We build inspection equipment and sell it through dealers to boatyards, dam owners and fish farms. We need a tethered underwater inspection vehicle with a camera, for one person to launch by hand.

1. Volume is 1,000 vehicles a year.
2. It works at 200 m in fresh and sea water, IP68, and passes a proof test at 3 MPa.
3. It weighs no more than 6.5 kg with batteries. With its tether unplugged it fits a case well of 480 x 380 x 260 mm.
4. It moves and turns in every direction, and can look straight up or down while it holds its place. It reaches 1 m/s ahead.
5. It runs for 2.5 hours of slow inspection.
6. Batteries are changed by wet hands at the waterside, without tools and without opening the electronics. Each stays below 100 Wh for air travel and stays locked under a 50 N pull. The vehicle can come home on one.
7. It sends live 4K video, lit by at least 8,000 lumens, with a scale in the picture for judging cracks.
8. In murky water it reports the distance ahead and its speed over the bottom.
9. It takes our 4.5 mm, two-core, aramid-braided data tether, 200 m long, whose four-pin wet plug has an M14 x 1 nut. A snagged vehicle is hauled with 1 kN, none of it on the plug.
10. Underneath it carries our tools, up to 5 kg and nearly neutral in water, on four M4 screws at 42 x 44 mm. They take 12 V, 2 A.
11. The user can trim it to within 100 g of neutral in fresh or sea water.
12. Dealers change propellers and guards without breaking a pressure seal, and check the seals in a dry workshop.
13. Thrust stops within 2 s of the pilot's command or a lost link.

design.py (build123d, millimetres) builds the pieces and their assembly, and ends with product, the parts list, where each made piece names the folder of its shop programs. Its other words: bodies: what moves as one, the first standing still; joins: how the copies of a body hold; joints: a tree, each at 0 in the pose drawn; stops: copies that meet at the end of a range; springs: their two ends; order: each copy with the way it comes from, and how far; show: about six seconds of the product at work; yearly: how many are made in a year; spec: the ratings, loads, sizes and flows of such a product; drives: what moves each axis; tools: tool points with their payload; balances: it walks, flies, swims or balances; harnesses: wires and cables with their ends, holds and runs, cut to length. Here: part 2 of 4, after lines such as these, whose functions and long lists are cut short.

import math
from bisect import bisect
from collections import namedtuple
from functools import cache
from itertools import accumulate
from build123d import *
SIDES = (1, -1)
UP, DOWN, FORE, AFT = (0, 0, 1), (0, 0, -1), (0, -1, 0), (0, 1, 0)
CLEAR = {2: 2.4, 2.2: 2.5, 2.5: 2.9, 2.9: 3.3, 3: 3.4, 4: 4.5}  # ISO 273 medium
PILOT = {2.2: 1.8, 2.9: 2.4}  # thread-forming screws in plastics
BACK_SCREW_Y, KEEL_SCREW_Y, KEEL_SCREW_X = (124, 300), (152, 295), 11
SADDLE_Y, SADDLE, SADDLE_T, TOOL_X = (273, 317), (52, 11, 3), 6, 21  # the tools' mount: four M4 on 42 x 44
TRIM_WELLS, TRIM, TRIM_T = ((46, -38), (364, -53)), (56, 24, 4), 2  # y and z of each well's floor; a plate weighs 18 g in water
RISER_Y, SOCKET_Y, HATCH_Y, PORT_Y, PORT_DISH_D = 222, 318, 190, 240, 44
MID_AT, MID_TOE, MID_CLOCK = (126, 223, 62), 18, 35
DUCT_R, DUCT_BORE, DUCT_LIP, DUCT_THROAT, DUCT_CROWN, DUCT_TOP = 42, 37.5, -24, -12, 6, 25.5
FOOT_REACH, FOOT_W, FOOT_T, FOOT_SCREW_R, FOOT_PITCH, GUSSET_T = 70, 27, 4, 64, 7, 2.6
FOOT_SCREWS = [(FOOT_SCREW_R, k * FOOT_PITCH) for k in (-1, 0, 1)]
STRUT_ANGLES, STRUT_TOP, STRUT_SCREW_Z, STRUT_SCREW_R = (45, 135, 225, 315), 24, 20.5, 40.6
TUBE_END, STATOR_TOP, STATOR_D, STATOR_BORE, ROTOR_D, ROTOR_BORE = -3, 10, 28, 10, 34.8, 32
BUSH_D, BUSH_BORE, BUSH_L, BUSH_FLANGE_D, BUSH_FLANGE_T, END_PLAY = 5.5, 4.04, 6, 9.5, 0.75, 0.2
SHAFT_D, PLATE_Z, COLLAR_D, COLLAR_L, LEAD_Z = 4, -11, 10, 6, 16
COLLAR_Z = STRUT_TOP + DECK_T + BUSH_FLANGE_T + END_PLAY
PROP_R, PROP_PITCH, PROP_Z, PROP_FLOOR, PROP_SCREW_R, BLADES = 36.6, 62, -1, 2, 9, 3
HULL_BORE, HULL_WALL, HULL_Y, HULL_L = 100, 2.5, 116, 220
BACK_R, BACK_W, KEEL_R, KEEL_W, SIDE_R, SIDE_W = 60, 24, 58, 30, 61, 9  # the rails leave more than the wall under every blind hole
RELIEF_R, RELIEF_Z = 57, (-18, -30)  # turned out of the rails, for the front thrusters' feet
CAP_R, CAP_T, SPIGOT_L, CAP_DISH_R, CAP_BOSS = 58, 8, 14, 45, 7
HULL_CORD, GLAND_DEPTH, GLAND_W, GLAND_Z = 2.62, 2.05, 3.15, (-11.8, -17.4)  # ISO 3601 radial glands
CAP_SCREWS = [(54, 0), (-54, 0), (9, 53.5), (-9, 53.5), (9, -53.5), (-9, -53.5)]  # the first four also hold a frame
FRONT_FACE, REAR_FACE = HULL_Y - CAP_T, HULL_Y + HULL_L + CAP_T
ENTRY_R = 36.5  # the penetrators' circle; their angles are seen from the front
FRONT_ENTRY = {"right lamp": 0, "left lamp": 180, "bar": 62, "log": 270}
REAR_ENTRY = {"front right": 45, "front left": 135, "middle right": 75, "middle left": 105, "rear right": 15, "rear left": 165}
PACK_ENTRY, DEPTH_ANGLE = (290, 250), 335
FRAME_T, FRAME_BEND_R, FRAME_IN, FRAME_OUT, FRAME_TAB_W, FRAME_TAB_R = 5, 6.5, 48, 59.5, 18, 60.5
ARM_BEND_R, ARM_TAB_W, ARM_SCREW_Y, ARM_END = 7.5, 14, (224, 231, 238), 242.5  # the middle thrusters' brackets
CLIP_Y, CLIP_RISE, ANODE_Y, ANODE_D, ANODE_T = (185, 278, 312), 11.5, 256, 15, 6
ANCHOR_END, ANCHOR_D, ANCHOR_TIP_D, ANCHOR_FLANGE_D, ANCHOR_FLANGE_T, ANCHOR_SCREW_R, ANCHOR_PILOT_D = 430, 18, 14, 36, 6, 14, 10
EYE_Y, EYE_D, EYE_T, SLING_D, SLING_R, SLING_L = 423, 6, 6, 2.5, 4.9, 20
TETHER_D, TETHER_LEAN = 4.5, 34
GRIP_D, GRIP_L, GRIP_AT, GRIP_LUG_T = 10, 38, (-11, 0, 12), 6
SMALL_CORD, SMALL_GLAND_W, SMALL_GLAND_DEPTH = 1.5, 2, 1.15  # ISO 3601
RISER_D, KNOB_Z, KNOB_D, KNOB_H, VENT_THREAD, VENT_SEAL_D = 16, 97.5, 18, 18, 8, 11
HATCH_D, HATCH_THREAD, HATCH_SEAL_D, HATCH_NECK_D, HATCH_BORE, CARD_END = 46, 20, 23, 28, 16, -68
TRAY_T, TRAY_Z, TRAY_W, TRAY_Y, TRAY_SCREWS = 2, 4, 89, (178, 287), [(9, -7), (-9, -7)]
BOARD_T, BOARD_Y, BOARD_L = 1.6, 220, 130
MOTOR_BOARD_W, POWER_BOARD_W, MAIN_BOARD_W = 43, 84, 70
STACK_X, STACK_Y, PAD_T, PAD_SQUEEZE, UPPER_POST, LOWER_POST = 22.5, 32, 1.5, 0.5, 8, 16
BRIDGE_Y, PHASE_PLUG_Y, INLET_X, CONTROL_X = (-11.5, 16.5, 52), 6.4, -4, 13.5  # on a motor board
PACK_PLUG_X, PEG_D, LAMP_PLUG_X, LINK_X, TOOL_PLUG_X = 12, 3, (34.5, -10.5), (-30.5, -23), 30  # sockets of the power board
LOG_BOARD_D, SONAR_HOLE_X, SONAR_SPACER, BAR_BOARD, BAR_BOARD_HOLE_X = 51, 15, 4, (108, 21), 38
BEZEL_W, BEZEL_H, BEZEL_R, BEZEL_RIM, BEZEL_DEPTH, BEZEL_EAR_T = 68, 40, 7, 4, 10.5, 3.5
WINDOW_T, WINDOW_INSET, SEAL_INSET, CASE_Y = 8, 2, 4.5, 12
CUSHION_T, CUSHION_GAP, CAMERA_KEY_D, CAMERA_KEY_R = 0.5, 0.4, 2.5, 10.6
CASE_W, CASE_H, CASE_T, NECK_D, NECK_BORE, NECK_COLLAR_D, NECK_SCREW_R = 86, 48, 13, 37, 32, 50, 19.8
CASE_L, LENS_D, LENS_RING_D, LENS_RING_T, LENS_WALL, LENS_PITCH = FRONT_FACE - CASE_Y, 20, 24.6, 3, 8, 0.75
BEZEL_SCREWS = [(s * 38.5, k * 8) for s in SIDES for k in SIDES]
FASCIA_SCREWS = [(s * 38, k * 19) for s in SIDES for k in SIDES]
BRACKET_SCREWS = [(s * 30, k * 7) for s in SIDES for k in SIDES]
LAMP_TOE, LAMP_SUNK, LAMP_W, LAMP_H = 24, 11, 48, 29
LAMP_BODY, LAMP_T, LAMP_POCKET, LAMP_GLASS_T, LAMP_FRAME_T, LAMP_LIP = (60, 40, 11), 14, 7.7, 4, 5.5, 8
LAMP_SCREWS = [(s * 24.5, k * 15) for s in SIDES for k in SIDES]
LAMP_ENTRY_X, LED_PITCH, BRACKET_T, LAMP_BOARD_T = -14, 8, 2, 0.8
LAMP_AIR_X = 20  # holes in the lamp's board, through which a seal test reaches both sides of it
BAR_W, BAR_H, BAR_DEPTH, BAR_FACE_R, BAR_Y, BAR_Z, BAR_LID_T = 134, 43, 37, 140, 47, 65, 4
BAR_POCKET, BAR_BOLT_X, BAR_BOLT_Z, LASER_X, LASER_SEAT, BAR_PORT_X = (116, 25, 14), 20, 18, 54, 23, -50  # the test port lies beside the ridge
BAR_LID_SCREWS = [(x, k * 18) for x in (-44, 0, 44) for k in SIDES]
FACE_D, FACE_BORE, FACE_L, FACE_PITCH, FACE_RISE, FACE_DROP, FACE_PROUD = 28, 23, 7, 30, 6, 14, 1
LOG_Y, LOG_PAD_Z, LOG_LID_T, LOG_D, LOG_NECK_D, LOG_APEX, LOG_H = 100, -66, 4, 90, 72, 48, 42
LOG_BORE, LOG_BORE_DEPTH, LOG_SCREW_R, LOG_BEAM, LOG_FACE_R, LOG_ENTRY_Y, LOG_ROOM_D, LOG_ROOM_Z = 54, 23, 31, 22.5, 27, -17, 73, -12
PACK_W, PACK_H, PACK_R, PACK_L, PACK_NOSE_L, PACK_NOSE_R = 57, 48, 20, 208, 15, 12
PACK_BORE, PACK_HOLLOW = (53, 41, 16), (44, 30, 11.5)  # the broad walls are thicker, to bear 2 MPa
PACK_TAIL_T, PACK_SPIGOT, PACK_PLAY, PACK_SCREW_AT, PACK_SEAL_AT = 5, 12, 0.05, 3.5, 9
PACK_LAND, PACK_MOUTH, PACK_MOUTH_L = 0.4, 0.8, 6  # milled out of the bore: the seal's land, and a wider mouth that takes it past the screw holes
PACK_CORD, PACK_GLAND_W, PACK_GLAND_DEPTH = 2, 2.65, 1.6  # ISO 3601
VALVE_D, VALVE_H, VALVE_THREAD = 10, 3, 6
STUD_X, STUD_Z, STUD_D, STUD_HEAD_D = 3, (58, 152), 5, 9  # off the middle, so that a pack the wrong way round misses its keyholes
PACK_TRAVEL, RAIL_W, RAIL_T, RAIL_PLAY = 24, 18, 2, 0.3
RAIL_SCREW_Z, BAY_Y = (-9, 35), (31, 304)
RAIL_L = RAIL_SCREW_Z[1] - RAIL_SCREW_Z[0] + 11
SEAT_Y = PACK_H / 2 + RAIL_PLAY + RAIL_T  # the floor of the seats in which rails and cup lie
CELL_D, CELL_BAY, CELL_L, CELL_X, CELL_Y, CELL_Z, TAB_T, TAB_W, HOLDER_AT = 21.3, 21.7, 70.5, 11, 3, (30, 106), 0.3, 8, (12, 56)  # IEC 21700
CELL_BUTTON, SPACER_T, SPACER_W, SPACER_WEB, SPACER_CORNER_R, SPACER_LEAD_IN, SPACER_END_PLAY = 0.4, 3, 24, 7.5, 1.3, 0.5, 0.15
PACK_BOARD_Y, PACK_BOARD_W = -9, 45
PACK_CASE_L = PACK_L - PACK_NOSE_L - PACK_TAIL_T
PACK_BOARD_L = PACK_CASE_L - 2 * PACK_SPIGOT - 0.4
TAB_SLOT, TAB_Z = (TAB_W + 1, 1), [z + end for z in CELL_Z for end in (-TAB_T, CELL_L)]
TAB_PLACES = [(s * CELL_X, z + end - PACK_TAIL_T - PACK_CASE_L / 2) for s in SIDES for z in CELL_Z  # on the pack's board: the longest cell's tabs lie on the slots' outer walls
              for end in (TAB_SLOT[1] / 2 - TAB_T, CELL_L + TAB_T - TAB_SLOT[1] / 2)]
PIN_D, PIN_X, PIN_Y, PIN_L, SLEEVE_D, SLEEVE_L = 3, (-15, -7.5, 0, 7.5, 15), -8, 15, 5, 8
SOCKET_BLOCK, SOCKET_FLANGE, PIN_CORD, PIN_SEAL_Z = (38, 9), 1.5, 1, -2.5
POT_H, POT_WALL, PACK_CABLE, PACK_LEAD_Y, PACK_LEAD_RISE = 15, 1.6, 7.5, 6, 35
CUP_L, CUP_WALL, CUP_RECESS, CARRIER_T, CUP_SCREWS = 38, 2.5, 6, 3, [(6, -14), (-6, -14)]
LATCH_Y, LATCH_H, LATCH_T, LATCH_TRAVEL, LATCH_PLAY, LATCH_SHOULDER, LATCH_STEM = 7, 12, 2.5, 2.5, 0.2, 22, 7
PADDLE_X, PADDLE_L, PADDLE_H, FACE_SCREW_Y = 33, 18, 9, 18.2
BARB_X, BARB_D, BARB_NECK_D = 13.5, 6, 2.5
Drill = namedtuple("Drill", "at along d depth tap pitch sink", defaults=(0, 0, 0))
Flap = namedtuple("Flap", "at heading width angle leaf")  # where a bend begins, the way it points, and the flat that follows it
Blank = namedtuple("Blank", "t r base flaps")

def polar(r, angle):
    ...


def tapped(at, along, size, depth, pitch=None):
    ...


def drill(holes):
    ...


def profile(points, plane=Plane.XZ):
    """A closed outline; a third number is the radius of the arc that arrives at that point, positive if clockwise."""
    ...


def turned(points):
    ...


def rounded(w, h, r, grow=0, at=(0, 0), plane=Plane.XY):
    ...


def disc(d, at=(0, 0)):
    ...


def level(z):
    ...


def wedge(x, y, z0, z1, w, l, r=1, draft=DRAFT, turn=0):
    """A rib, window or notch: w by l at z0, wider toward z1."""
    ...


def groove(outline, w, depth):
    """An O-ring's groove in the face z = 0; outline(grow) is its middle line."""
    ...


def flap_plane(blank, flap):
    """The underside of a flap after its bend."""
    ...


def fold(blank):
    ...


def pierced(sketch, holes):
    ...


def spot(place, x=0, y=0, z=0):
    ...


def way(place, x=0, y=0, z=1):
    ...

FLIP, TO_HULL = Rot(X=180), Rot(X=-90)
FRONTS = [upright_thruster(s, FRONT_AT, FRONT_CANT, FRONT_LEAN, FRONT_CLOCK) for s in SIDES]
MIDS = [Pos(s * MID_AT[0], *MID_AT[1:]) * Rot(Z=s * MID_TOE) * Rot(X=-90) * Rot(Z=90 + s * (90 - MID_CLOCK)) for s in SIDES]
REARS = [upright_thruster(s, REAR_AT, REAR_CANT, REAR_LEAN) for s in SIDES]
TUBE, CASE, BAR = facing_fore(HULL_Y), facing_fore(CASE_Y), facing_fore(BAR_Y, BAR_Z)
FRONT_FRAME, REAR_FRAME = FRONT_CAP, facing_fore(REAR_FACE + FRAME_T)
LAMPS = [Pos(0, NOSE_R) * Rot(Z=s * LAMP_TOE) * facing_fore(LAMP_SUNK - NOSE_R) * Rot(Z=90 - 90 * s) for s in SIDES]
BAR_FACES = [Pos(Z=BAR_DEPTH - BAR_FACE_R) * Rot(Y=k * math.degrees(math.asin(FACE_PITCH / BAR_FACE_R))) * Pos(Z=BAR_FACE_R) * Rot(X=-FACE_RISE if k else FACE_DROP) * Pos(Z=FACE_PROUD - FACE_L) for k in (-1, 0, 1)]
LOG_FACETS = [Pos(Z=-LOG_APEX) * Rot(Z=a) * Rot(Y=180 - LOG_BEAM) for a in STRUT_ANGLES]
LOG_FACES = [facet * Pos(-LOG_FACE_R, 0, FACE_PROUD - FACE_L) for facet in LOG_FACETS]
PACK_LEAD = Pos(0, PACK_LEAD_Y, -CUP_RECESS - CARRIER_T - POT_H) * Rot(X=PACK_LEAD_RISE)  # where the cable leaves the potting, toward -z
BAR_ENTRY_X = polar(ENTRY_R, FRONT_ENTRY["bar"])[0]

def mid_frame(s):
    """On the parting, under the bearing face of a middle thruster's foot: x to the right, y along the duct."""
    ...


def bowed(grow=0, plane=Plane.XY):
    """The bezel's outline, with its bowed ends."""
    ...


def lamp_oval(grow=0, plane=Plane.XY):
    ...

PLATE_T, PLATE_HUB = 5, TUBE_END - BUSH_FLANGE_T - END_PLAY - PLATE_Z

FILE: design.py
ROTOR_PLATE = [(SHAFT_D / 2, 0), (ROTOR_D / 2, 0), (ROTOR_D / 2, 2), (ROTOR_BORE / 2 - 0.03, 2), (ROTOR_BORE / 2 - 0.03, PLATE_T - 0.4), (ROTOR_BORE / 2 - 0.3, PLATE_T),
               (BUSH_FLANGE_D / 2, PLATE_T), (BUSH_FLANGE_D / 2, PLATE_HUB), (SHAFT_D / 2, PLATE_HUB)]
ROTOR_PLATE_HOLES = [tapped((s * PROP_SCREW_R, 0, 0), UP, 3, PLATE_T + 1.5) for s in SIDES]
SHAFT_L = COLLAR_Z + COLLAR_L + 0.65 - PLATE_Z
SHAFT = [(0, 0), (1.7, 0), (SHAFT_D / 2 + 0.015, 0.5), (SHAFT_D / 2 + 0.015, PLATE_HUB - 0.3), (SHAFT_D / 2 - 0.02, PLATE_HUB), (SHAFT_D / 2 - 0.02, SHAFT_L - 0.4), (1.6, SHAFT_L), (0, SHAFT_L)]
COLLAR = [(SHAFT_D / 2, 0), (COLLAR_D / 2, 0), (COLLAR_D / 2, COLLAR_L - 0.3), (COLLAR_D / 2 - 0.3, COLLAR_L), (SHAFT_D / 2, COLLAR_L)]
COLLAR_HOLES = [tapped((COLLAR_D / 2, 0, COLLAR_L / 2), (-1, 0, 0), 3, 4.2)]


def make_rotor_plate():
    with BuildPart() as plate:
        revolve(profile(ROTOR_PLATE), Axis.Z)
        drill(ROTOR_PLATE_HOLES)
    return plate.part


def make_shaft():
    return turned(SHAFT)


def make_collar():
    with BuildPart() as collar:
        revolve(profile(COLLAR), Axis.Z)
        drill(COLLAR_HOLES)
    return collar.part


def make_stator():
    with BuildPart() as stator:
        with BuildSketch(level(TUBE_END + 1.5)):
            Circle(STATOR_D / 2)
            with PolarLocations(STATOR_D / 2, 9, 20):
                Rectangle(12, 1.4, mode=Mode.SUBTRACT)
        extrude(amount=STATOR_TOP - TUBE_END - 3)
        with BuildSketch(level(TUBE_END)):  # hub and windings
            Circle(7.5)
            with PolarLocations(9.8, 9):
                RectangleRounded(5.6, 4.6, 1.2)
        extrude(amount=STATOR_TOP - TUBE_END)
        extrude(rounded(6, 6, 2, at=(10, 0), plane=level(STATOR_TOP - 1)), LEAD_Z + 4 - STATOR_TOP)  # the potted joint of the leads
        Cylinder(STATOR_BORE / 2, 60, mode=Mode.SUBTRACT)
    return stator.part


def make_magnet_ring():
    with BuildPart() as ring:
        with BuildSketch(level(TUBE_END + 0.5)):
            Circle(ROTOR_BORE / 2 + 0.5)
            Circle(STATOR_D / 2 + 0.4, mode=Mode.SUBTRACT)
            with PolarLocations(ROTOR_BORE / 2, 12):
                Rectangle(6, 1.5, mode=Mode.SUBTRACT)
        extrude(amount=STATOR_TOP - TUBE_END - 1)
        revolve(profile([(ROTOR_BORE / 2, PLATE_Z + 2), (ROTOR_D / 2, PLATE_Z + 2), (ROTOR_D / 2, STATOR_TOP), (ROTOR_BORE / 2, STATOR_TOP)]), Axis.Z)
    return ring.part


def make_bush():
    end = BUSH_FLANGE_T - BUSH_L
    return turned([(BUSH_BORE / 2, end), (BUSH_D / 2 - 0.3, end), (BUSH_D / 2, end + 0.5), (BUSH_D / 2, 0), (BUSH_FLANGE_D / 2, 0), (BUSH_FLANGE_D / 2, BUSH_FLANGE_T), (BUSH_BORE / 2, BUSH_FLANGE_T)])


# ---------------------------------------------------------------- pressure hull, frames and tray
def hull_section():
    with BuildSketch() as section:
        Circle(HULL_BORE / 2 + HULL_WALL)
        RectangleRounded(BACK_W, BACK_R, 1, align=(Align.CENTER, Align.MIN))
        RectangleRounded(KEEL_W, KEEL_R, 1, align=(Align.CENTER, Align.MAX))
        RectangleRounded(2 * SIDE_R, SIDE_W, 1)
    return section.sketch


def on_tube(x, y, z):
    return x, z, HULL_Y - y


TUBE_BORE = [(0, 0), (HULL_BORE / 2 + 0.6, 0), (HULL_BORE / 2, -1.6), (HULL_BORE / 2, 1.6 - HULL_L), (HULL_BORE / 2 + 0.6, -HULL_L), (0, -HULL_L)]
TUBE_HOLES = [*(tapped((x, y, 0), DOWN, 3, 13) for x, y in CAP_SCREWS[2:]), *(tapped((x, y, -HULL_L), UP, 3, 13) for x, y in CAP_SCREWS),
              *(tapped(on_tube(0, y, BACK_R), FORE, 3, 4.75) for y in BACK_SCREW_Y),
              *(tapped(on_tube(s * KEEL_SCREW_X, y, -KEEL_R), AFT, 3, 4.75) for y in KEEL_SCREW_Y + SADDLE_Y for s in SIDES),
              *(tapped(on_tube(s * SIDE_R, y, 0), (-s, 0, 0), 3, 4.75 + (y in ARM_SCREW_Y)) for y in (*CLIP_Y, ANODE_Y, *ARM_SCREW_Y) for s in SIDES),
              *(tapped(on_tube(0, y, BACK_R), FORE, size, 13, 1) for y, size in ((RISER_Y, VENT_THREAD), (SOCKET_Y, 12))),
              *(tapped(on_tube(0, y, -KEEL_R), AFT, size, 12, 1) for y, size in ((HATCH_Y, HATCH_THREAD), (PORT_Y, 12)))]
RISER_SEAT, HATCH_SEAT = Pos(0, RISER_Y, BACK_R), Pos(0, HATCH_Y, -KEEL_R) * FLIP


def ring_line(bore, place=Location()):
    """The middle line of a face groove for the O-ring of that bore."""
    return lambda grow: place * disc(bore + SMALL_CORD + 2 * grow)


TUBE_SEAL_LINES = [ring_line(VENT_SEAL_D, TUBE.inverse() * RISER_SEAT), ring_line(HATCH_SEAL_D, TUBE.inverse() * HATCH_SEAT)]


def make_hull_tube():
    with BuildPart() as tube:
        extrude(hull_section(), -HULL_L)
        revolve(profile(TUBE_BORE), Axis.Z, mode=Mode.SUBTRACT)
        extrude(Pos(Z=RELIEF_Z[1]) * (disc(3 * SIDE_R) - disc(2 * RELIEF_R)), RELIEF_Z[0] - RELIEF_Z[1], mode=Mode.SUBTRACT)
        for line in TUBE_SEAL_LINES:
            groove(line, SMALL_GLAND_W, SMALL_GLAND_DEPTH)
        drill(TUBE_HOLES)
    return tube.part


def gland(r, z, w=SMALL_GLAND_W, depth=SMALL_GLAND_DEPTH):
    """A radial O-ring gland in a profile that runs toward -z."""
    return [(r, z + w / 2), (r - depth, z + w / 2), (r - depth, z - w / 2), (r, z - w / 2)]


SPIGOT_R = HULL_BORE / 2 - 0.04  # H8/f7
CAP_RIM = [(CAP_R - 0.5, 0), (CAP_R, -0.5), (CAP_R, -CAP_T), (SPIGOT_R, -CAP_T), *(p for z in GLAND_Z for p in gland(SPIGOT_R, z, GLAND_W, GLAND_DEPTH - 0.04)),
           (SPIGOT_R, 1 - CAP_T - SPIGOT_L), (SPIGOT_R - 0.5, -CAP_T - SPIGOT_L), (CAP_DISH_R, -CAP_T - SPIGOT_L), (CAP_DISH_R, -CAP_T)]
FRONT_CAP_FORM = [(NECK_BORE / 2, 0), (NECK_COLLAR_D / 2, 0), (NECK_COLLAR_D / 2, CAP_BOSS - 1.2), (NECK_COLLAR_D / 2 + 0.5, CAP_BOSS), (NECK_COLLAR_D / 2 + 2.5, CAP_BOSS), (NECK_COLLAR_D / 2 + 2.5, 0), *CAP_RIM, (NECK_BORE / 2, -CAP_T)]
REAR_CAP_FORM = [(0, CAP_BOSS), (ANCHOR_FLANGE_D / 2, CAP_BOSS), (ANCHOR_FLANGE_D / 2 + 0.5, CAP_BOSS - 0.5), (ANCHOR_FLANGE_D / 2 + 0.5, 0), *CAP_RIM, (0, -CAP_T)]
CAP_HOLES = [Drill((x, y, 0), DOWN, CLEAR[3], CAP_T + 2) for x, y in CAP_SCREWS]
NECK_SCREWS = [polar(NECK_SCREW_R, a) for a in STRUT_ANGLES]
ANCHOR_SCREWS = [polar(ANCHOR_SCREW_R, a) for a in range(0, 360, 90)]
FRONT_CAP_HOLES = [*CAP_HOLES[2:], *(tapped((x, y, 0), DOWN, 3, CAP_T + 1) for x, y in CAP_SCREWS[:2]), *(Drill((x, y, 0), DOWN, CLEAR[3], CAP_T + 2) for x, y in NECK_SCREWS),
                   *(tapped((*polar(ENTRY_R, a), 0), DOWN, 8, CAP_T + 2, 1) for a in FRONT_ENTRY.values())]
REAR_CAP_HOLES = [*CAP_HOLES, *(tapped((*polar(ENTRY_R, 180 - a), 0), DOWN, 12 if a in PACK_ENTRY else 10, CAP_T + 2, 1) for a in (*REAR_ENTRY.values(), DEPTH_ANGLE, *PACK_ENTRY)),
                  Drill((0, 0, CAP_BOSS), DOWN, ANCHOR_PILOT_D, 3), *(tapped((x, y, CAP_BOSS), DOWN, 4, 9.1) for x, y in ANCHOR_SCREWS),
                  *(tapped((x, y, -CAP_T), UP, 3, 7) for x, y in TRAY_SCREWS)]


def make_front_cap():
    with BuildPart() as cap:
        revolve(profile(FRONT_CAP_FORM), Axis.Z)
        drill(FRONT_CAP_HOLES)
    return cap.part


def make_rear_cap():
    with BuildPart() as cap:
        revolve(profile(REAR_CAP_FORM), Axis.Z)
        drill(REAR_CAP_HOLES)
    return cap.part


def frame_blank(place, thrusters):
    """A horseshoe on a cap's upper four screws, with a tab bent aft under each thruster's foot."""
    blank, legs = Blank(FRAME_T, FRAME_BEND_R, None, []), []
    for s, thruster in zip(SIDES, thrusters):
        foot = place.inverse() * thruster
        up, middle = way(foot), spot(foot, FRAME_TAB_R, 0, DUCT_CROWN)
        heading, angle = Vector(-up.X, -up.Y).normalized(), math.atan2(math.hypot(up.X, up.Y), -up.Z)
        along = heading * math.cos(angle) - Vector(UP) * math.sin(angle)
        at = middle - along * (middle.Z / along.Z) - heading * FRAME_BEND_R * math.tan(angle / 2)
        flap = Flap((at.X, at.Y), math.degrees(math.atan2(heading.Y, heading.X)), FRAME_TAB_W, -math.degrees(angle), None)
        length = flap_plane(blank, flap).to_local_coords(middle).X + FOOT_W / 2
        blank.flaps.append(flap._replace(leaf=tongue(length, FRAME_TAB_W, 3)))
        across = Vector(-heading.Y, heading.X) * s * FRAME_TAB_W / 2
        corners = [at - across - heading * 3, at - across, at + across, at + across - heading * 3]
        legs.append([*((p.X, p.Y) for p in corners), polar(FRAME_OUT - 0.3, 90 - s * 68), polar(FRAME_IN + 1, 90 - s * 80), (s * FRAME_IN, 0), (s * FRAME_IN, -6)][::s])
    with BuildSketch() as base:
        Circle(FRAME_OUT)
        Circle(FRAME_IN, mode=Mode.SUBTRACT)
        Rectangle(200, 100, align=(Align.CENTER, Align.MAX), mode=Mode.SUBTRACT)
        for leg in legs:
            Polygon(*leg, align=None)
    return blank._replace(base=base.sketch)


def tongue(length, width, r):
    with BuildSketch() as leaf:
        Rectangle(length, width, align=(Align.MIN, Align.CENTER))
        fillet(leaf.vertices().group_by(Axis.X)[-1], r)
    return leaf.sketch


def foot_holes(place, thrusters):
    return [(spot(place.inverse() * t, x, y, DUCT_CROWN - FRAME_T), way(place.inverse() * t)) for t in thrusters for x, y in FOOT_SCREWS]


FRAME_HOLES = [Drill((x, y, FRAME_T), DOWN, CLEAR[3], FRAME_T + 2) for x, y in CAP_SCREWS[:4]]
FRONT_FRAME_HOLES = FRAME_HOLES + [Drill(at, along, CLEAR[3], FRAME_T + 2) for at, along in foot_holes(FRONT_FRAME, FRONTS)]
REAR_FRAME_HOLES = FRAME_HOLES + [tapped(at, along, 3, FRAME_T + 1.5) for at, along in foot_holes(REAR_FRAME, REARS)]


def make_front_frame():
    with BuildPart() as frame:
        fold(frame_blank(FRONT_FRAME, FRONTS))
        drill(FRONT_FRAME_HOLES)
    return frame.part


def make_rear_frame():
    with BuildPart() as frame:
        fold(frame_blank(REAR_FRAME, REARS))
        drill(REAR_FRAME_HOLES)
    return frame.part


ARMS = [mid_frame(s) * Rot(X=90) for s in SIDES]


def arm_blank(s):
    """A middle thruster's bracket: a plate before its foot, and a tab bent aft onto the hull's side rail."""
    place, toe, half = ARMS[s < 0], math.radians(MID_TOE), ARM_TAB_W / 2
    bend = (SIDE_R + FRAME_T + ARM_BEND_R * (1 + math.sin(toe)) - abs(place.position.X)) / math.cos(toe)
    with BuildSketch() as plate:
        Polygon(*[(s * x, y) for x, y in ((bend, -half), (18, -half), (18, 24), (4.5, 43), (-11.5, 32), (bend, 13))][::s], align=None)
        fillet(plate.vertices().filter_by(lambda v: abs(s * v.X - bend) > 0.1), 3)
    tab = tongue(ARM_END - spot(place, s * bend, 0, -ARM_BEND_R).Y, ARM_TAB_W, 3)
    return Blank(FRAME_T, ARM_BEND_R, plate.sketch, [Flap((s * bend, 0), 90 + 90 * s, ARM_TAB_W, -90 - MID_TOE, tab)])


def arm_holes(s):
    place = ARMS[s < 0]
    return [*(tapped(at, along, 3, FRAME_T + 1.5) for at, along in foot_holes(place, [MIDS[s < 0]])),
            *(Drill(spot(place.inverse(), s * SIDE_R, y), way(place.inverse(), s, 0, 0), CLEAR[3], FRAME_T + 2) for y in ARM_SCREW_Y)]


def make_right_bracket():
    with BuildPart() as bracket:
        fold(arm_blank(1))
        drill(arm_holes(1))
    return bracket.part


def make_left_bracket():
    return mirror(make_right_bracket(), Plane.YZ)


SADDLE_HOLES = [*(Drill((s * KEEL_SCREW_X, 0, SADDLE_T), DOWN, CLEAR[3], SADDLE_T + 2, sink=6.8) for s in SIDES), *(tapped((s * TOOL_X, 0, SADDLE_T), DOWN, 4, SADDLE_T + 1.5) for s in SIDES)]


def saddle_blank():
    return Blank(SADDLE_T, 0, rounded(*SADDLE), [])


def make_tool_saddle():
    with BuildPart() as saddle:
        fold(saddle_blank())
        drill(SADDLE_HOLES)
    return saddle.part


NUT_PLATE_T = 3
NUT_PLATE_HOLES = [tapped((0, y, NUT_PLATE_T), DOWN, 3, NUT_PLATE_T + 1.5) for x, y in FOOT_SCREWS]


def nut_plate_blank():
    return Blank(NUT_PLATE_T, 0, rounded(8, 21, 2), [])


def make_nut_plate():
    with BuildPart() as plate:
        fold(nut_plate_blank())
        drill(NUT_PLATE_HOLES)
    return plate.part


STACK = [(s * STACK_X, k * STACK_Y) for s in SIDES for k in SIDES]


def tray_blank():
    fore, aft, end = TRAY_Y[0] - BOARD_Y, TRAY_Y[1] - BOARD_Y, HULL_Y + HULL_L - BOARD_Y - 2 * TRAY_T
    with BuildSketch() as deck:
        half = [(TRAY_W / 2, fore), (TRAY_W / 2, aft), (15, aft + 6), (15, end)]
        Polygon(*half, *((-x, y) for x, y in half[::-1]), align=None)
        with Locations([(s * STACK_X, y + PHASE_PLUG_Y) for s in SIDES for y in BRIDGE_Y]):  # room for the sockets' pins
            SlotOverall(16, 7, mode=Mode.SUBTRACT)
    lugs = pierced(tongue(14, 30, 3), [(TRAY_Z - TRAY_T - z, x, CLEAR[3]) for x, z in TRAY_SCREWS])
    skids = [Flap((s * TRAY_W / 2, (fore + aft) / 2), 90 - 90 * s, aft - fore, -90, tongue(13, aft - fore, 4)) for s in SIDES]
    return Blank(TRAY_T, TRAY_T, pierced(deck.sketch, [(x, y, CLEAR[3]) for x, y in STACK]), [*skids, Flap((0, end), 90, 30, -90, lugs)])


def make_tray():
    with BuildPart() as tray:
        fold(tray_blank())
    return tray.part


def male_end(size, length, relief=1.5):
    """A thread below the shoulder z = 0, with its lead-in and relief."""
    return [(size / 2 - 0.7, -length), (size / 2, 0.7 - length), (size / 2, -relief), (size / 2 - 0.7, -relief), (size / 2 - 0.7, 0)]


ANCHOR_L, EYE_AT = ANCHOR_END - REAR_FACE - CAP_BOSS, EYE_Y - REAR_FACE - CAP_BOSS
EYE_L = 2 * (ANCHOR_L - EYE_AT)
ANCHOR = [(0, -2.5), (ANCHOR_PILOT_D / 2 - 0.5, -2.5), (ANCHOR_PILOT_D / 2 - 0.03, -2), (ANCHOR_PILOT_D / 2 - 0.03, 0), (ANCHOR_FLANGE_D / 2, 0), (ANCHOR_FLANGE_D / 2, ANCHOR_FLANGE_T),
          (ANCHOR_D / 2 + 1.4, ANCHOR_FLANGE_T), (ANCHOR_D / 2, ANCHOR_FLANGE_T + 1.4, 1.4), (ANCHOR_TIP_D / 2, 40), (ANCHOR_TIP_D / 2, ANCHOR_L - 2), (ANCHOR_TIP_D / 2 - 2, ANCHOR_L), (0, ANCHOR_L)]
ANCHOR_HOLES = [*(Drill((x, y, 0), UP, CLEAR[4], ANCHOR_FLANGE_T + 2) for x, y in ANCHOR_SCREWS), *(Drill((s * EYE_T / 2, 0, EYE_AT), (-s, 0, 0), EYE_D, EYE_T, sink=EYE_D + 1.6) for s in SIDES)]


def make_tether_anchor():
    """1 kN across the eye gives 115 MPa at the root and 2.3 kN in a screw."""
    with BuildPart() as anchor:
        revolve(profile(ANCHOR), Axis.Z)
        with Locations([(s * (EYE_T + ANCHOR_D) / 2, 0, ANCHOR_L) for s in SIDES]):
            Box(ANCHOR_D, ANCHOR_D, 2 * EYE_L, mode=Mode.SUBTRACT)
        drill(ANCHOR_HOLES)
    return anchor.part


def make_tether_sling():
    """An endless loop. It is hitched to the anchor's eye"""
    return laid_ring(rounded(SLING_L + 2 * SLING_R, 2 * SLING_R, SLING_R, plane=Plane((0, 0, SLING_L / 2), x_dir=UP, z_dir=AFT)), SLING_D)


def make_tether_grip():
    """Moulded onto the tether, whose aramid braid is made off to the sling in its lug: no pull reaches the plug."""
    reach, top = SLING_R + SLING_D + 1 - GRIP_AT[0], SLING_L + SLING_R - GRIP_AT[2]
    with BuildPart() as grip:
        revolve(profile([(0, 0), (GRIP_D / 2, 0), (GRIP_D / 2, GRIP_L - 14), (TETHER_D / 2 + 0.7, GRIP_L), (0, GRIP_L)]), Axis.Z)
        extrude(profile([(0, 1), (reach, 1), (reach, top), (reach - 4, top + 4), (0, GRIP_L - 15)]), GRIP_LUG_T / 2, both=True)
        Cylinder(TETHER_D / 2, 2 * GRIP_L, mode=Mode.SUBTRACT)
        add(Pos(GRIP_AT).inverse() * make_tether_sling(), mode=Mode.SUBTRACT)
    return grip.part


RISER_SHOULDER, RISER_STUB = KNOB_Z - BACK_R, 8
RISER_L = RISER_SHOULDER + RISER_STUB
RISER_END = [(2, -RISER_STUB), *male_end(VENT_THREAD, RISER_STUB), (RISER_D / 2, 0)]
RISER = [*RISER_END, *((r, RISER_SHOULDER - z) for r, z in RISER_END[::-1])]
RISER_HOLES = [Drill((RISER_D / 2, 0, RISER_SHOULDER - 8), (-1, 0, 0), 3, 3)]  # blind, for a hook spanner
KNOB = [(0, 0), (KNOB_D / 2, 0), (KNOB_D / 2, KNOB_H - 2), (KNOB_D / 2 - 2, KNOB_H, -2), (0, KNOB_H)]
KNOB_HOLES = [tapped((0, 0, 0), UP, VENT_THREAD, 10, 1)]
HATCH_STUB, HATCH_NECK, HATCH_T, HATCH_LOBES = 7.5, 8.5, 6, 8
HATCH_TOP = HATCH_NECK + HATCH_T
HATCH = [(0, HATCH_TOP - 3), (HATCH_BORE / 2, HATCH_TOP - 3), (HATCH_BORE / 2, -HATCH_STUB), *male_end(HATCH_THREAD, HATCH_STUB), (HATCH_NECK_D / 2, 0), (HATCH_NECK_D / 2, HATCH_NECK),
         (HATCH_D / 2, HATCH_NECK), (HATCH_D / 2, HATCH_TOP - 1), (HATCH_D / 2 - 1, HATCH_TOP), (0, HATCH_TOP)]  # hollow: with it off, the card stands out of the belly


def make_vent_riser():
    with BuildPart() as riser:
        revolve(profile(RISER), Axis.Z)
        drill(RISER_HOLES)
    return riser.part


def make_vent_cap():
    with BuildPart() as cap:
        revolve(profile(KNOB), Axis.Z)
        groove(ring_line(VENT_SEAL_D), SMALL_GLAND_W, SMALL_GLAND_DEPTH)
        drill(KNOB_HOLES)
    return cap.part


def make_card_hatch():
    with BuildPart() as hatch:
        revolve(profile(HATCH), Axis.Z)
        with PolarLocations(HATCH_D / 2 + 6.5, HATCH_LOBES):
            Cylinder(9, 60, mode=Mode.SUBTRACT)
    return hatch.part


def trim_blank():
    """One in each well for fresh water, six for the sea."""
    return Blank(TRIM_T, 0, pierced(rounded(*TRIM), [(0, 0, CLEAR[4])]), [])


def make_trim_weight():
    with BuildPart() as weight:
        fold(trim_blank())
    return weight.part


def gap_pad(w, l, t=PAD_T + PAD_SQUEEZE):
    with BuildPart() as pad:
        extrude(rounded(w, l, 1), t)
    return pad.part


def bare_board(outline, holes, thickness=BOARD_T):
    with BuildPart() as board:
        extrude(pierced(outline, holes), thickness)
    return board.part


def make_motor_board():
    return bare_board(rounded(MOTOR_BOARD_W, BOARD_L, 2), [(0, k * STACK_Y, 3.2) for k in SIDES])


def make_power_board():
    return bare_board(rounded(POWER_BOARD_W, BOARD_L, 2), [*((x, y, 3.2) for x, y in STACK), *((s * PACK_PLUG_X + k * 4.2, BOARD_L / 2 - 6.6, PEG_D) for s in SIDES for k in SIDES)])


def make_main_board():
    return bare_board(rounded(MAIN_BOARD_W, BOARD_L, 2), [(x, y, 3.2) for x, y in STACK])


def make_bar_board():
    return bare_board(rounded(*BAR_BOARD, 6), [(s * BAR_BOARD_HOLE_X, 0, 2.2) for s in SIDES])


def make_log_board():
    return bare_board(disc(LOG_BOARD_D), [(s * SONAR_HOLE_X, 0, 2.2) for s in SIDES])


def make_lamp_board():
    return bare_board(lamp_oval(-1.2), [(s * LAMP_AIR_X, 0, 2) for s in SIDES], LAMP_BOARD_T)


def make_pack_board():
    return bare_board(rounded(PACK_BOARD_W, PACK_BOARD_L, 1) - [rounded(*TAB_SLOT, 1, at=place) for place in TAB_PLACES], [])


# ---------------------------------------------------------------- camera and lamps
def window_seal_line(grow=0):
    return bowed(grow - SEAL_INSET)


NECK = [(NECK_D / 2, -CASE_T), (NECK_D / 2, 12 - CASE_L), (NECK_COLLAR_D / 2 - 0.03, 12 - CASE_L), *gland(NECK_COLLAR_D / 2 - 0.03, 3.2 - CASE_L),
        (NECK_COLLAR_D / 2 - 0.03, 0.6 - CASE_L), (NECK_COLLAR_D / 2 - 0.4, -CASE_L)]
CASE_HOLES = [*(tapped((x, y, 0), DOWN, 2.5, 6) for x, y in BEZEL_SCREWS), *(Drill((x, y, 0), DOWN, CLEAR[2.9], CASE_T + 2) for x, y in FASCIA_SCREWS),
              *(tapped((x, y, -CASE_T), UP, 3, 7) for x, y in BRACKET_SCREWS), *(tapped((x, y, -CASE_L), UP, 3, 7) for x, y in NECK_SCREWS)]
CAMERA_KEYWAY = Drill((0, -CAMERA_KEY_R, -LENS_RING_T - 0.2), DOWN, CAMERA_KEY_D, LENS_WALL - 1)  # takes the camera's peg, which sets the horizon


def make_camera_case():
    with BuildPart() as case:
        extrude(rounded(CASE_W, CASE_H, 6), -CASE_T)
        revolve(profile([(0, -CASE_T), *NECK, (0, -CASE_L)]), Axis.Z)
        groove(window_seal_line, SMALL_GLAND_W, SMALL_GLAND_DEPTH)
        CounterBoreHole(LENS_D / 2 + 0.1, LENS_RING_D / 2 + 0.2, LENS_RING_T + 0.2)
        drill([Drill((0, 0, -CASE_L), UP, NECK_BORE, CASE_L - LENS_WALL), *CASE_HOLES])
        drill([CAMERA_KEYWAY])
    return case.part


BEZEL_HOLES = [Drill((x, y, BEZEL_EAR_T), DOWN, CLEAR[2.5], BEZEL_EAR_T + 2, sink=5.7) for x, y in BEZEL_SCREWS]


def bezel_flange():
    with BuildSketch() as flange:
        add(bowed())
        RectangleRounded(CASE_W - 1, 25, 3)
        fillet(flange.vertices().filter_by(lambda v: abs(abs(v.Y) - 12.5) < 0.01 and abs(v.X) < BEZEL_W / 2), 4.5)
    return flange.sketch

def make_bezel():
    with BuildPart() as bezel:
        extrude(bezel_flange(), BEZEL_EAR_T)
        extrude(bowed(), BEZEL_DEPTH)
        extrude(bowed(0.1 - WINDOW_INSET), WINDOW_T + CUSHION_GAP, mode=Mode.SUBTRACT)
        extrude(bowed(-BEZEL_RIM), BEZEL_DEPTH, mode=Mode.SUBTRACT)
        drill(BEZEL_HOLES)
    return bezel.part


def make_camera_window():
    with BuildPart() as glass:
        extrude(bowed(-WINDOW_INSET), WINDOW_T)
    return glass.part


def window_cushion_blank():
    """Under the bezel's lip; it keeps a pane of any thickness within its tolerance down on the O-ring."""
    return Blank(CUSHION_T, 0, bowed(-WINDOW_INSET) - bowed(-BEZEL_RIM), [])


def make_window_cushion():
    with BuildPart() as cushion:
        fold(window_cushion_blank())
    return cushion.part


LENS_RING = [(LENS_D / 2, 0), (LENS_RING_D / 2, 0), (LENS_RING_D / 2, LENS_RING_T - 0.3), (LENS_RING_D / 2 - 0.3, LENS_RING_T), (LENS_D / 2, LENS_RING_T)]
CAMERA_L, SPANNER_SLOT = 42, (1.5, 1)


def make_lens_ring():
    with BuildPart() as ring:
        revolve(profile(LENS_RING), Axis.Z)
        with Locations((0, 0, LENS_RING_T)):  # for a lens spanner
            Box(2 * LENS_RING_D, SPANNER_SLOT[0], 2 * SPANNER_SLOT[1], mode=Mode.SUBTRACT)
    return ring.part


def make_camera():
    with BuildPart() as camera:
        baffles = [(r + k, r / 2 - 5.5) for r in (4, 6, 8) for k in (0, 1.4)]
        revolve(profile([(0, -2.2), (*baffles[0], 7), *baffles[1:], (LENS_D / 2 - 0.6, -0.5), (LENS_D / 2, -0.5), (LENS_D / 2, -LENS_WALL), (15, -LENS_WALL), (15, -CAMERA_L), (0, -CAMERA_L)]), Axis.Z)
        extrude(Pos(0, -CAMERA_KEY_R, -LENS_WALL) * disc(CAMERA_KEY_D - 0.04), 3)
    return camera.part


def lamp_seal_line(grow=0):
    return lamp_oval(1.1 + grow)


LAMP_BODY_HOLES = [*(Drill((x, y, 0), DOWN, CLEAR[2.5], LAMP_T + 1) for x, y in LAMP_SCREWS), *(tapped((s * LAMP_ENTRY_X, 0, -LAMP_T), UP, 8, LAMP_T - LAMP_POCKET + 2, 1) for s in SIDES)]  # cable, test plug
LAMP_FRAME_HOLES = [tapped((x, y, 0), UP, 2.5, LAMP_FRAME_T + 1) for x, y in LAMP_SCREWS]


def make_lamp_body():
    with BuildPart() as body:
        extrude(rounded(*LAMP_BODY), -LAMP_T)
        extrude(lamp_oval(-1), -LAMP_POCKET, mode=Mode.SUBTRACT)
        for s in SIDES:  # air ways under the board, kept free of glue
            extrude(rounded(LAMP_AIR_X + LAMP_ENTRY_X + 2, 2, 1, at=(s * (LAMP_AIR_X - LAMP_ENTRY_X) / 2, 0)), -LAMP_POCKET - 1, mode=Mode.SUBTRACT)
        groove(lamp_seal_line, SMALL_GLAND_W, SMALL_GLAND_DEPTH)
        drill(LAMP_BODY_HOLES)
    return body.part


def make_lamp_frame():
    with BuildPart() as frame:
        extrude(rounded(*LAMP_BODY), LAMP_FRAME_T)
        extrude(lamp_oval(3.8), LAMP_LIP)
        extrude(lamp_oval(3.1), LAMP_GLASS_T + CUSHION_GAP, mode=Mode.SUBTRACT)
        extrude(lamp_oval(), LAMP_LIP, mode=Mode.SUBTRACT)
        drill(LAMP_FRAME_HOLES)
    return frame.part


def make_lamp_glass():
    with BuildPart() as glass:
        extrude(lamp_oval(3), LAMP_GLASS_T)
    return glass.part


def lamp_cushion_blank():
    return Blank(CUSHION_T, 0, lamp_oval(3) - lamp_oval(0.2), [])


def make_lamp_cushion():
    with BuildPart() as cushion:
        fold(lamp_cushion_blank())
    return cushion.part


REFLECTOR_H, REFLECTOR_THROAT = 6.4, (20.5, 11)  # it stands 0.5 under the glass, which leaves room for the glue and the tolerances


def facets(w, h, grow, z):
    """The octagon that lies in an oval."""
    end = [((w - h) / 2 + x, y) for x, y in (polar(h / 2 + grow, a) for a in (-85, -29, 29, 85))]
    return profile([*end, *((-x, -y) for x, y in end)], level(z))


def make_reflector():
    with BuildPart() as reflector:
        loft([facets(*REFLECTOR_THROAT, 1.4, 0), facets(LAMP_W, LAMP_H, -1.3, REFLECTOR_H - 1.1)], ruled=True)
        loft([lamp_oval(-1.1, level(REFLECTOR_H - 1.1)), lamp_oval(-1.15, level(REFLECTOR_H))], ruled=True)
        loft([facets(*REFLECTOR_THROAT, 0, 0), facets(*REFLECTOR_THROAT, 0.05, 0.7), facets(LAMP_W, LAMP_H, -1.6, REFLECTOR_H)], ruled=True, mode=Mode.SUBTRACT)
    return reflector.part


BRACKET = CASE * Pos(Z=-CASE_T - BRACKET_T)


def lamp_bracket_blank():
    lamp, toe = BRACKET.inverse() * LAMPS[0] * Pos(Z=-LAMP_T), math.radians(LAMP_TOE)
    corner = lamp.position.X - (BRACKET_T - lamp.position.Z) / math.tan(toe)
    start = corner - 2 * BRACKET_T * math.tan(toe / 2)
    blank = Blank(BRACKET_T, BRACKET_T, pierced(Pos(start) * Rot(Z=180) * tongue(start - 25, 24, 3), [(x, y, CLEAR[3]) for x, y in BRACKET_SCREWS[:2]]), [])
    flap = Flap((start, 0), 0, 24, -LAMP_TOE, None)
    middle = flap_plane(blank, flap).to_local_coords(lamp.position).X
    with BuildSketch() as wing:
        Rectangle(10, 24, align=(Align.MIN, Align.CENTER))
        add(rounded(LAMP_BODY[0] - 3, LAMP_BODY[1] - 2, 5, at=(middle, 0)))
    holes = [(middle + LAMP_ENTRY_X, 0, 17), (middle + 12, 0, 17), *((middle + x, y, CLEAR[2.5]) for x, y in LAMP_SCREWS)]
    return blank._replace(flaps=[flap._replace(leaf=pierced(wing.sketch, holes))])


def make_lamp_bracket():
    with BuildPart() as bracket:
        fold(lamp_bracket_blank())
    return bracket.part


# ---------------------------------------------------------------- sonar bar and Doppler log
def bar_seal_line(grow=0):
    return rounded(*BAR_POCKET[:2], BAR_POCKET[1] / 2, 2.2 + grow)


def face_seats(faces):
    return [Drill(spot(f, z=FACE_L + 3), way(f, z=-1), FACE_D, FACE_L + 3) for f in faces]


def lead_holes(faces, depth):
    return [Drill(spot(f), way(f, z=-1), 5, depth) for f in faces]


LASER_D, LASER_L, LASER_PORT_D = 7, 9, 15
BAR_HOLES = [*(Drill((s * BAR_BOLT_X, BAR_H / 2, BAR_BOLT_Z), FORE, CLEAR[4], BAR_H + 2) for s in SIDES), *(tapped((x, y, 0), UP, 2.5, 7) for x, y in BAR_LID_SCREWS),
             *(tapped((s * BAR_BOARD_HOLE_X, 0, BAR_POCKET[2]), UP, 2, 5) for s in SIDES), *lead_holes(BAR_FACES, 21)]


def make_bar_housing():
    with BuildPart() as housing:
        extrude(rounded(BAR_W, BAR_H, BAR_H / 2), BAR_DEPTH + 1)
        with Locations((0, 0, BAR_DEPTH - BAR_FACE_R)):
            Cylinder(BAR_FACE_R, 2 * BAR_H, rotation=(90, 0, 0), mode=Mode.INTERSECT)
        extrude(bar_seal_line(-2.2), BAR_POCKET[2], mode=Mode.SUBTRACT)
        groove(bar_seal_line, SMALL_GLAND_W, SMALL_GLAND_DEPTH)
        with Locations([(s * LASER_X, 0, BAR_DEPTH) for s in SIDES]):
            CounterBoreHole(LASER_D / 2, LASER_PORT_D / 2, BAR_DEPTH - LASER_SEAT)
        drill([*face_seats(BAR_FACES), *BAR_HOLES])
    return housing.part


BAR_LID_HOLES = [*(Drill((x, y, -BAR_LID_T), UP, CLEAR[2.5], BAR_LID_T + 1, sink=5.7) for x, y in BAR_LID_SCREWS), *(tapped((x, 0, -BAR_LID_T), UP, 8, BAR_LID_T + 2, 1) for x in (BAR_ENTRY_X, BAR_PORT_X))]


def bar_lid_blank():
    return Blank(BAR_LID_T, 0, rounded(BAR_W, BAR_H, BAR_H / 2), [])


def make_bar_lid():
    with BuildPart() as lid:
        extrude(bar_lid_blank().base, -BAR_LID_T)
        drill(BAR_LID_HOLES)
    return lid.part


BAR_WASHER = [(2.25, 0), (8.5, 0), (8.5, 1), (6.5, 2.6), (4.55, 2.6), (2.25, 0.3)]
FACE_RING = [(FACE_BORE / 2, 0), (FACE_D / 2 - 0.4, 0), (FACE_D / 2 - 0.04, 0.4), (FACE_D / 2 - 0.04, FACE_L), (FACE_BORE / 2, FACE_L)]


def make_bar_washer():
    return turned(BAR_WASHER)


def make_transducer_ring():
    return turned(FACE_RING)


def make_transducer():
    return turned([(0, 0), (FACE_BORE / 2 - 0.05, 0), (FACE_BORE / 2 - 0.05, FACE_L - 0.3), (0, FACE_L - 0.3)])


def make_laser():
    return turned([(0, 2 - LASER_L), (LASER_D / 2 - 0.05, 2 - LASER_L), (LASER_D / 2 - 0.05, 0), (6.5, 0), (6.5, 2), (3.5, 2), (3, 1.2), (0, 1.2)])


LOG_FORM = [(0, -LOG_BORE_DEPTH), (LOG_ROOM_D / 2, -LOG_BORE_DEPTH), (LOG_ROOM_D / 2, LOG_ROOM_Z), (LOG_BORE / 2, LOG_ROOM_Z), (LOG_BORE / 2, -1.2), (LOG_BORE / 2 + 0.5, 0), (LOG_NECK_D / 2, 0), (LOG_D / 2, -24), (LOG_D / 2, -LOG_H), (0, -LOG_H)]
LOG_HOLES = [*(tapped((*polar(LOG_SCREW_R, a), 0), DOWN, 3, 8.5) for a in STRUT_ANGLES), *(tapped((s * SONAR_HOLE_X, 0, -LOG_BORE_DEPTH), DOWN, 2, 5) for s in SIDES), *lead_holes(LOG_FACES, 13)]
LOG_LID = [(0, LOG_LID_T), (LOG_NECK_D / 2, LOG_LID_T), (LOG_NECK_D / 2, 0), (LOG_BORE / 2 - 0.03, 0), *gland(LOG_BORE / 2 - 0.03, -3), (LOG_BORE / 2 - 0.03, -5.4), (LOG_BORE / 2 - 0.4, -6),
           (LOG_BORE / 2 - 3, -6), (LOG_BORE / 2 - 3, -1), (0, -1)]
LOG_LID_HOLES = [*(Drill((*polar(LOG_SCREW_R, a), LOG_LID_T), DOWN, CLEAR[3], LOG_LID_T + 2) for a in STRUT_ANGLES), *(tapped((0, s * LOG_ENTRY_Y, LOG_LID_T), DOWN, 8, LOG_LID_T + 3, 1) for s in SIDES)]


def make_log_housing():
    with BuildPart() as housing:
        revolve(profile(LOG_FORM), Axis.Z)
        for facet in LOG_FACETS:
            split(bisect_by=Plane(facet), keep=Keep.BOTTOM)
        drill([*face_seats(LOG_FACES), *LOG_HOLES])
    return housing.part


def make_log_lid():
    with BuildPart() as lid:
        revolve(profile(LOG_LID), Axis.Z)
        drill(LOG_LID_HOLES)
    return lid.part


# ---------------------------------------------------------------- batteries, their rails, contacts and latches
def pack_outline(grow=0, z=0):
    return rounded(PACK_W, PACK_H, PACK_R, grow, plane=level(z))


def pack_bore(grow=0, z=0):
    return rounded(*PACK_BORE, grow, plane=level(z))


PACK_CASE_HOLES = [Drill((0, k * PACK_H / 2, z), (0, -k, 0), CLEAR[2], 6, sink=4.5) for z in (PACK_SCREW_AT, PACK_CASE_L - PACK_SCREW_AT) for k in SIDES]
PACK_CAP_HOLES = [tapped((0, k * (PACK_BORE[1] / 2 + PACK_MOUTH - PACK_PLAY), PACK_SCREW_AT), (0, -k, 0), 2, 3.9) for k in SIDES]
NOSE_FLOOR, TAIL_FLOOR = 4.5 - PACK_NOSE_L, 4
PACK_TAIL_HOLES = [*PACK_CAP_HOLES, *(tapped((s * BARB_X, LATCH_Y, -PACK_TAIL_T), UP, 3, 5.25) for s in SIDES),
                   Drill((0, LATCH_Y, -PACK_TAIL_T), UP, VALVE_D + 2, VALVE_H + 0.5), tapped((0, LATCH_Y, VALVE_H + 0.5 - PACK_TAIL_T), UP, VALVE_THREAD, 8)]


def make_pack_case():
    with BuildPart() as case:
        extrude(pack_outline() - pack_bore(), PACK_CASE_L)
        steps = ((PACK_MOUTH, 0), (PACK_MOUTH, PACK_MOUTH_L), (PACK_LAND, PACK_MOUTH_L + PACK_MOUTH - PACK_LAND), (PACK_LAND, PACK_SPIGOT + 0.5))
        mouth = Solid.make_loft([pack_bore(*step).wire() for step in steps], ruled=True)
        add([mouth, mouth.mirror(level(PACK_CASE_L / 2))], mode=Mode.SUBTRACT)
        drill(PACK_CASE_HOLES)
    return case.part


def pack_spigot(floor):
    extrude(pack_bore(PACK_MOUTH - PACK_PLAY), PACK_MOUTH_L - 0.3)
    extrude(pack_bore(PACK_LAND - PACK_PLAY), PACK_SPIGOT)
    extrude(pack_outline(0, PACK_SEAL_AT) - pack_bore(PACK_LAND - PACK_GLAND_DEPTH, PACK_SEAL_AT), PACK_GLAND_W / 2, both=True, mode=Mode.SUBTRACT)
    extrude(rounded(*PACK_HOLLOW, plane=level(PACK_SPIGOT)), floor - PACK_SPIGOT, mode=Mode.SUBTRACT)


def socket_outline(grow=0, z=0):
    return rounded(*SOCKET_BLOCK, SOCKET_BLOCK[1] / 2, grow, (0, PIN_Y), level(z))


def make_pack_nose():
    with BuildPart() as nose:
        extrude(pack_outline(), -PACK_NOSE_L)
        fillet(nose.faces().sort_by(Axis.Z)[0].edges(), PACK_NOSE_R)
        pack_spigot(NOSE_FLOOR)
        drill(PACK_CAP_HOLES)
    return nose.part


def make_pack_tail():
    with BuildPart() as tail:
        extrude(pack_outline(), -PACK_TAIL_T)
        pack_spigot(TAIL_FLOOR)
        extrude(socket_outline(), PACK_SPIGOT, both=True, mode=Mode.SUBTRACT)
        drill(PACK_TAIL_HOLES)
    return tail.part


STUD_NECK = RAIL_T + 2 * RAIL_PLAY
STUD = [(0, 0), (STUD_D / 2, 0), (STUD_D / 2, STUD_NECK), (STUD_HEAD_D / 2 - 0.7, STUD_NECK), (STUD_HEAD_D / 2, STUD_NECK + 0.7), (STUD_HEAD_D / 2, STUD_NECK + 1.6), (0, STUD_NECK + 1.6)]
BARB = [(0, -4.5), (1.1, -4.5), (1.5, -4.1), (1.5, -1.1), (1.15, -1.1), (1.15, 0), (BARB_D / 2, 0), (BARB_D / 2, 3), (BARB_NECK_D / 2, 3),
        *((r, CUP_RECESS + LATCH_PLAY + z) for r, z in ((BARB_NECK_D / 2, 0), (BARB_D / 2, 0), (BARB_D / 2, 0.6), (0.6, 4.8), (0, 4.8)))]


def make_stud():
    """Welded on by capacitor discharge, which leaves no bead."""
    return turned(STUD)


def make_barb():
    return turned(BARB)


def rail_blank():
    narrow, wide = STUD_D / 2 + RAIL_PLAY, STUD_HEAD_D / 2 + 0.5
    half = [(narrow, -narrow), (narrow, PACK_TRAVEL - 7), (wide, PACK_TRAVEL - 3), (wide, PACK_TRAVEL + wide)]
    with BuildSketch() as keyhole:
        Polygon(*half, *((-x, y) for x, y in half[::-1]), align=None)
        fillet(keyhole.vertices().group_by(Axis.Y)[-1], 4)
        fillet(keyhole.vertices().group_by(Axis.Y)[0], 1)
    return Blank(RAIL_T, 0, rounded(RAIL_W, RAIL_L, 4, at=(0, sum(RAIL_SCREW_Z) / 2)) - keyhole.sketch, [])


RAIL_HOLES = [Drill((0, y, RAIL_T), DOWN, CLEAR[3], RAIL_T + 2, sink=6.8) for y in RAIL_SCREW_Z]


def make_rail():
    with BuildPart() as rail:
        fold(rail_blank())
        drill(RAIL_HOLES)
    return rail.part


def holder_blank():
    with BuildSketch() as holder:
        add(pack_bore(-0.2))
        add(rounded(2 * CELL_X + CELL_D, CELL_D, CELL_D / 2, (CELL_BAY - CELL_D) / 2, (0, CELL_Y)), mode=Mode.SUBTRACT)
        with Locations((0, PACK_BOARD_Y - BOARD_T / 2)):
            Rectangle(PACK_BOARD_W + 0.2, BOARD_T + 0.1, mode=Mode.SUBTRACT)
        with Locations((0, PACK_BOARD_Y + 2)):
            Rectangle(2 * CELL_X + 11, 6, mode=Mode.SUBTRACT)
        with Locations((0, PACK_BOARD_Y - BOARD_T)):  # passes the board's parts and the tabs' joints
            Rectangle(PACK_BOARD_W - 3, 4.4, mode=Mode.SUBTRACT)
    return Blank(3, 0, holder.sketch, [])


def make_cell_holder():
    with BuildPart() as holder:
        fold(holder_blank())
    return holder.part


def cell_spacer_blank():
    """Lies between the cells, under the holders, from the tail's floor to the nose's. Its lugs take the cans' ends, so that no knock along the pack hangs on the tabs"""
    aft, fore = PACK_TAIL_T + TAIL_FLOOR, PACK_TAIL_T + PACK_CASE_L - NOSE_FLOOR
    pitch, room = CELL_Z[1] - CELL_Z[0], CELL_L - CELL_BUTTON + 2 * PACK_PLAY
    middles = {s: (sum(CELL_Z) + CELL_L - s * CELL_BUTTON) / 2 for s in SIDES}  # the two rows point opposite ways
    with BuildSketch() as spacer:
        with Locations((0, (aft + fore) / 2)):
            Rectangle(SPACER_WEB, fore - aft - 2 * SPACER_END_PLAY)
        with Locations([(s * SPACER_W / 4, middles[s]) for s in SIDES]), GridLocations(0, pitch, 1, 3):
            Rectangle(SPACER_W / 2, pitch - room)
        roots = spacer.vertices().filter_by(lambda v: abs(v.X) < SPACER_WEB).sort_by(Axis.Y)[2:-2]
        fillet([*roots[:2], *roots[-2:]], SPACER_CORNER_R)
        with Locations([(s * SPACER_WEB / 2, middles[s] + k * pitch / 2) for s in SIDES for k in SIDES]), GridLocations(0, room - 2 * SPACER_CORNER_R, 1, 2):
            Circle(SPACER_CORNER_R, mode=Mode.SUBTRACT)  # reliefs for the cans' rims
    return Blank(SPACER_T, 0, spacer.sketch, [])


def make_cell_spacer():
    with BuildPart() as spacer:
        fold(cell_spacer_blank())
        chamfer(spacer.faces().sort_by(Axis.Z)[-1].edges(), SPACER_LEAD_IN)  # on the side that goes between the cells
    return spacer.part


def tab_blank():
    """Welded to a cell's pole; its other end passes a plated slot and is soldered on the board's free side."""
    top, tip = CELL_Y + 4, PACK_BOARD_Y - BOARD_T - 1.2
    return Blank(TAB_T, 0, rounded(TAB_W, top - tip, 1, at=(0, (top + tip) / 2)), [])


def make_cell_tab():
    with BuildPart() as tab:
        fold(tab_blank())
    return tab.part


def make_cell():
    return turned([(0, 0), (CELL_D / 2, 0), (CELL_D / 2, CELL_L - CELL_BUTTON), (5, CELL_L - CELL_BUTTON), (5, CELL_L), (0, CELL_L)])


SOCKET_TAIL = 24


def make_pack_socket():
    """Its flange bears the water's pressure. Each bore has a funnel, a seal that closes on the pin's sleeve, and the contact behind it."""
    sleeve_end, pin_end, r = SLEEVE_L - CUP_RECESS + 0.3, PIN_L - CUP_RECESS + 0.4, SLEEVE_D / 2 + 0.12
    way_in = turned([(0, pin_end), (PIN_D / 2 + 0.02, pin_end), (PIN_D / 2 + 0.02, sleeve_end + 0.6), (r, sleeve_end), *gland(r, PIN_SEAL_Z, 1.4, -0.7),
                     (r, 1 - CUP_RECESS), (r + 0.8, -CUP_RECESS), (0, -CUP_RECESS)])
    with BuildPart() as socket:
        extrude(socket_outline(SOCKET_FLANGE), 0.2 - CUP_RECESS)
        extrude(socket_outline(-0.05), pin_end + 3)
        with Locations([(x, PIN_Y, 0) for x in PIN_X]):
            Box(3, 2 * (PIN_Y - PACK_BOARD_Y), SOCKET_TAIL, align=(Align.CENTER, Align.CENTER, Align.MIN))
            add(way_in, mode=Mode.SUBTRACT)
    return socket.part


def make_relief_valve():
    return screw([*shank(VALVE_THREAD, 8), (VALVE_THREAD / 2, 0), (VALVE_D / 2, 0), (VALVE_D / 2, VALVE_H), (0, VALVE_H)], 4, VALVE_H, 2)


CONTACT_PIN = [(0, -CARRIER_T - 4), (1.25, -CARRIER_T - 4), (1.25, -CARRIER_T - 1), (2, -CARRIER_T - 1), (2, -CARRIER_T), (PIN_D / 2, -CARRIER_T), (PIN_D / 2, PIN_L - 1.2), (0.3, PIN_L, -1.2), (0, PIN_L)]


def make_contact_pin():
    return turned(CONTACT_PIN)


def cup_form(wall=0, top=0):
    with BuildPart() as form:
        loft([pack_outline(0.02 * top - wall, top), pack_outline(0.02 * (wall - CUP_L) - wall, wall - CUP_L)], ruled=True)
        fillet(form.faces().sort_by(Axis.Z)[0].edges(), 13 - wall)
    return form.part


def latch_notch():
    return wedge(0, LATCH_Y, -CUP_RECESS - 0.1, 1, PACK_W + 6, LATCH_STEM + 0.6, draft=3)


CUP_HOLES = [*(Drill((x, SEAT_Y, z), FORE, PILOT[2.9], 7) for x, z in CUP_SCREWS), Drill(spot(PACK_LEAD, z=-18), way(PACK_LEAD), PACK_CABLE + 3.5, 12),
             *(Drill((s * PACK_W / 2, -2, -18), (-s, 0, 0), 5, 6) for s in SIDES)]  # the last two drain it


def make_contact_cup(holes=CUP_HOLES):
    ledge = -CUP_RECESS - CARRIER_T
    with BuildPart() as cup:
        add(cup_form())
        add(wedge(0, SEAT_Y - 2, -19, 0, 19, 3.7, 0.8, 0.55))  # the pad that bears on the shell
        add(cup_form(CUP_WALL, 1), mode=Mode.SUBTRACT)
        loft([pack_outline(0.95 - CUP_WALL, ledge), pack_outline(1.1 - CUP_WALL, 1)], ruled=True, mode=Mode.SUBTRACT)
        add(latch_notch(), mode=Mode.SUBTRACT)
        drill(holes)
    return cup.part


GUIDE_H = LATCH_T + LATCH_PLAY
FACE_SCREWS = [(0, k * FACE_SCREW_Y) for k in SIDES]


def carrier_outline():
    return pack_outline(0.88 - CUP_WALL)
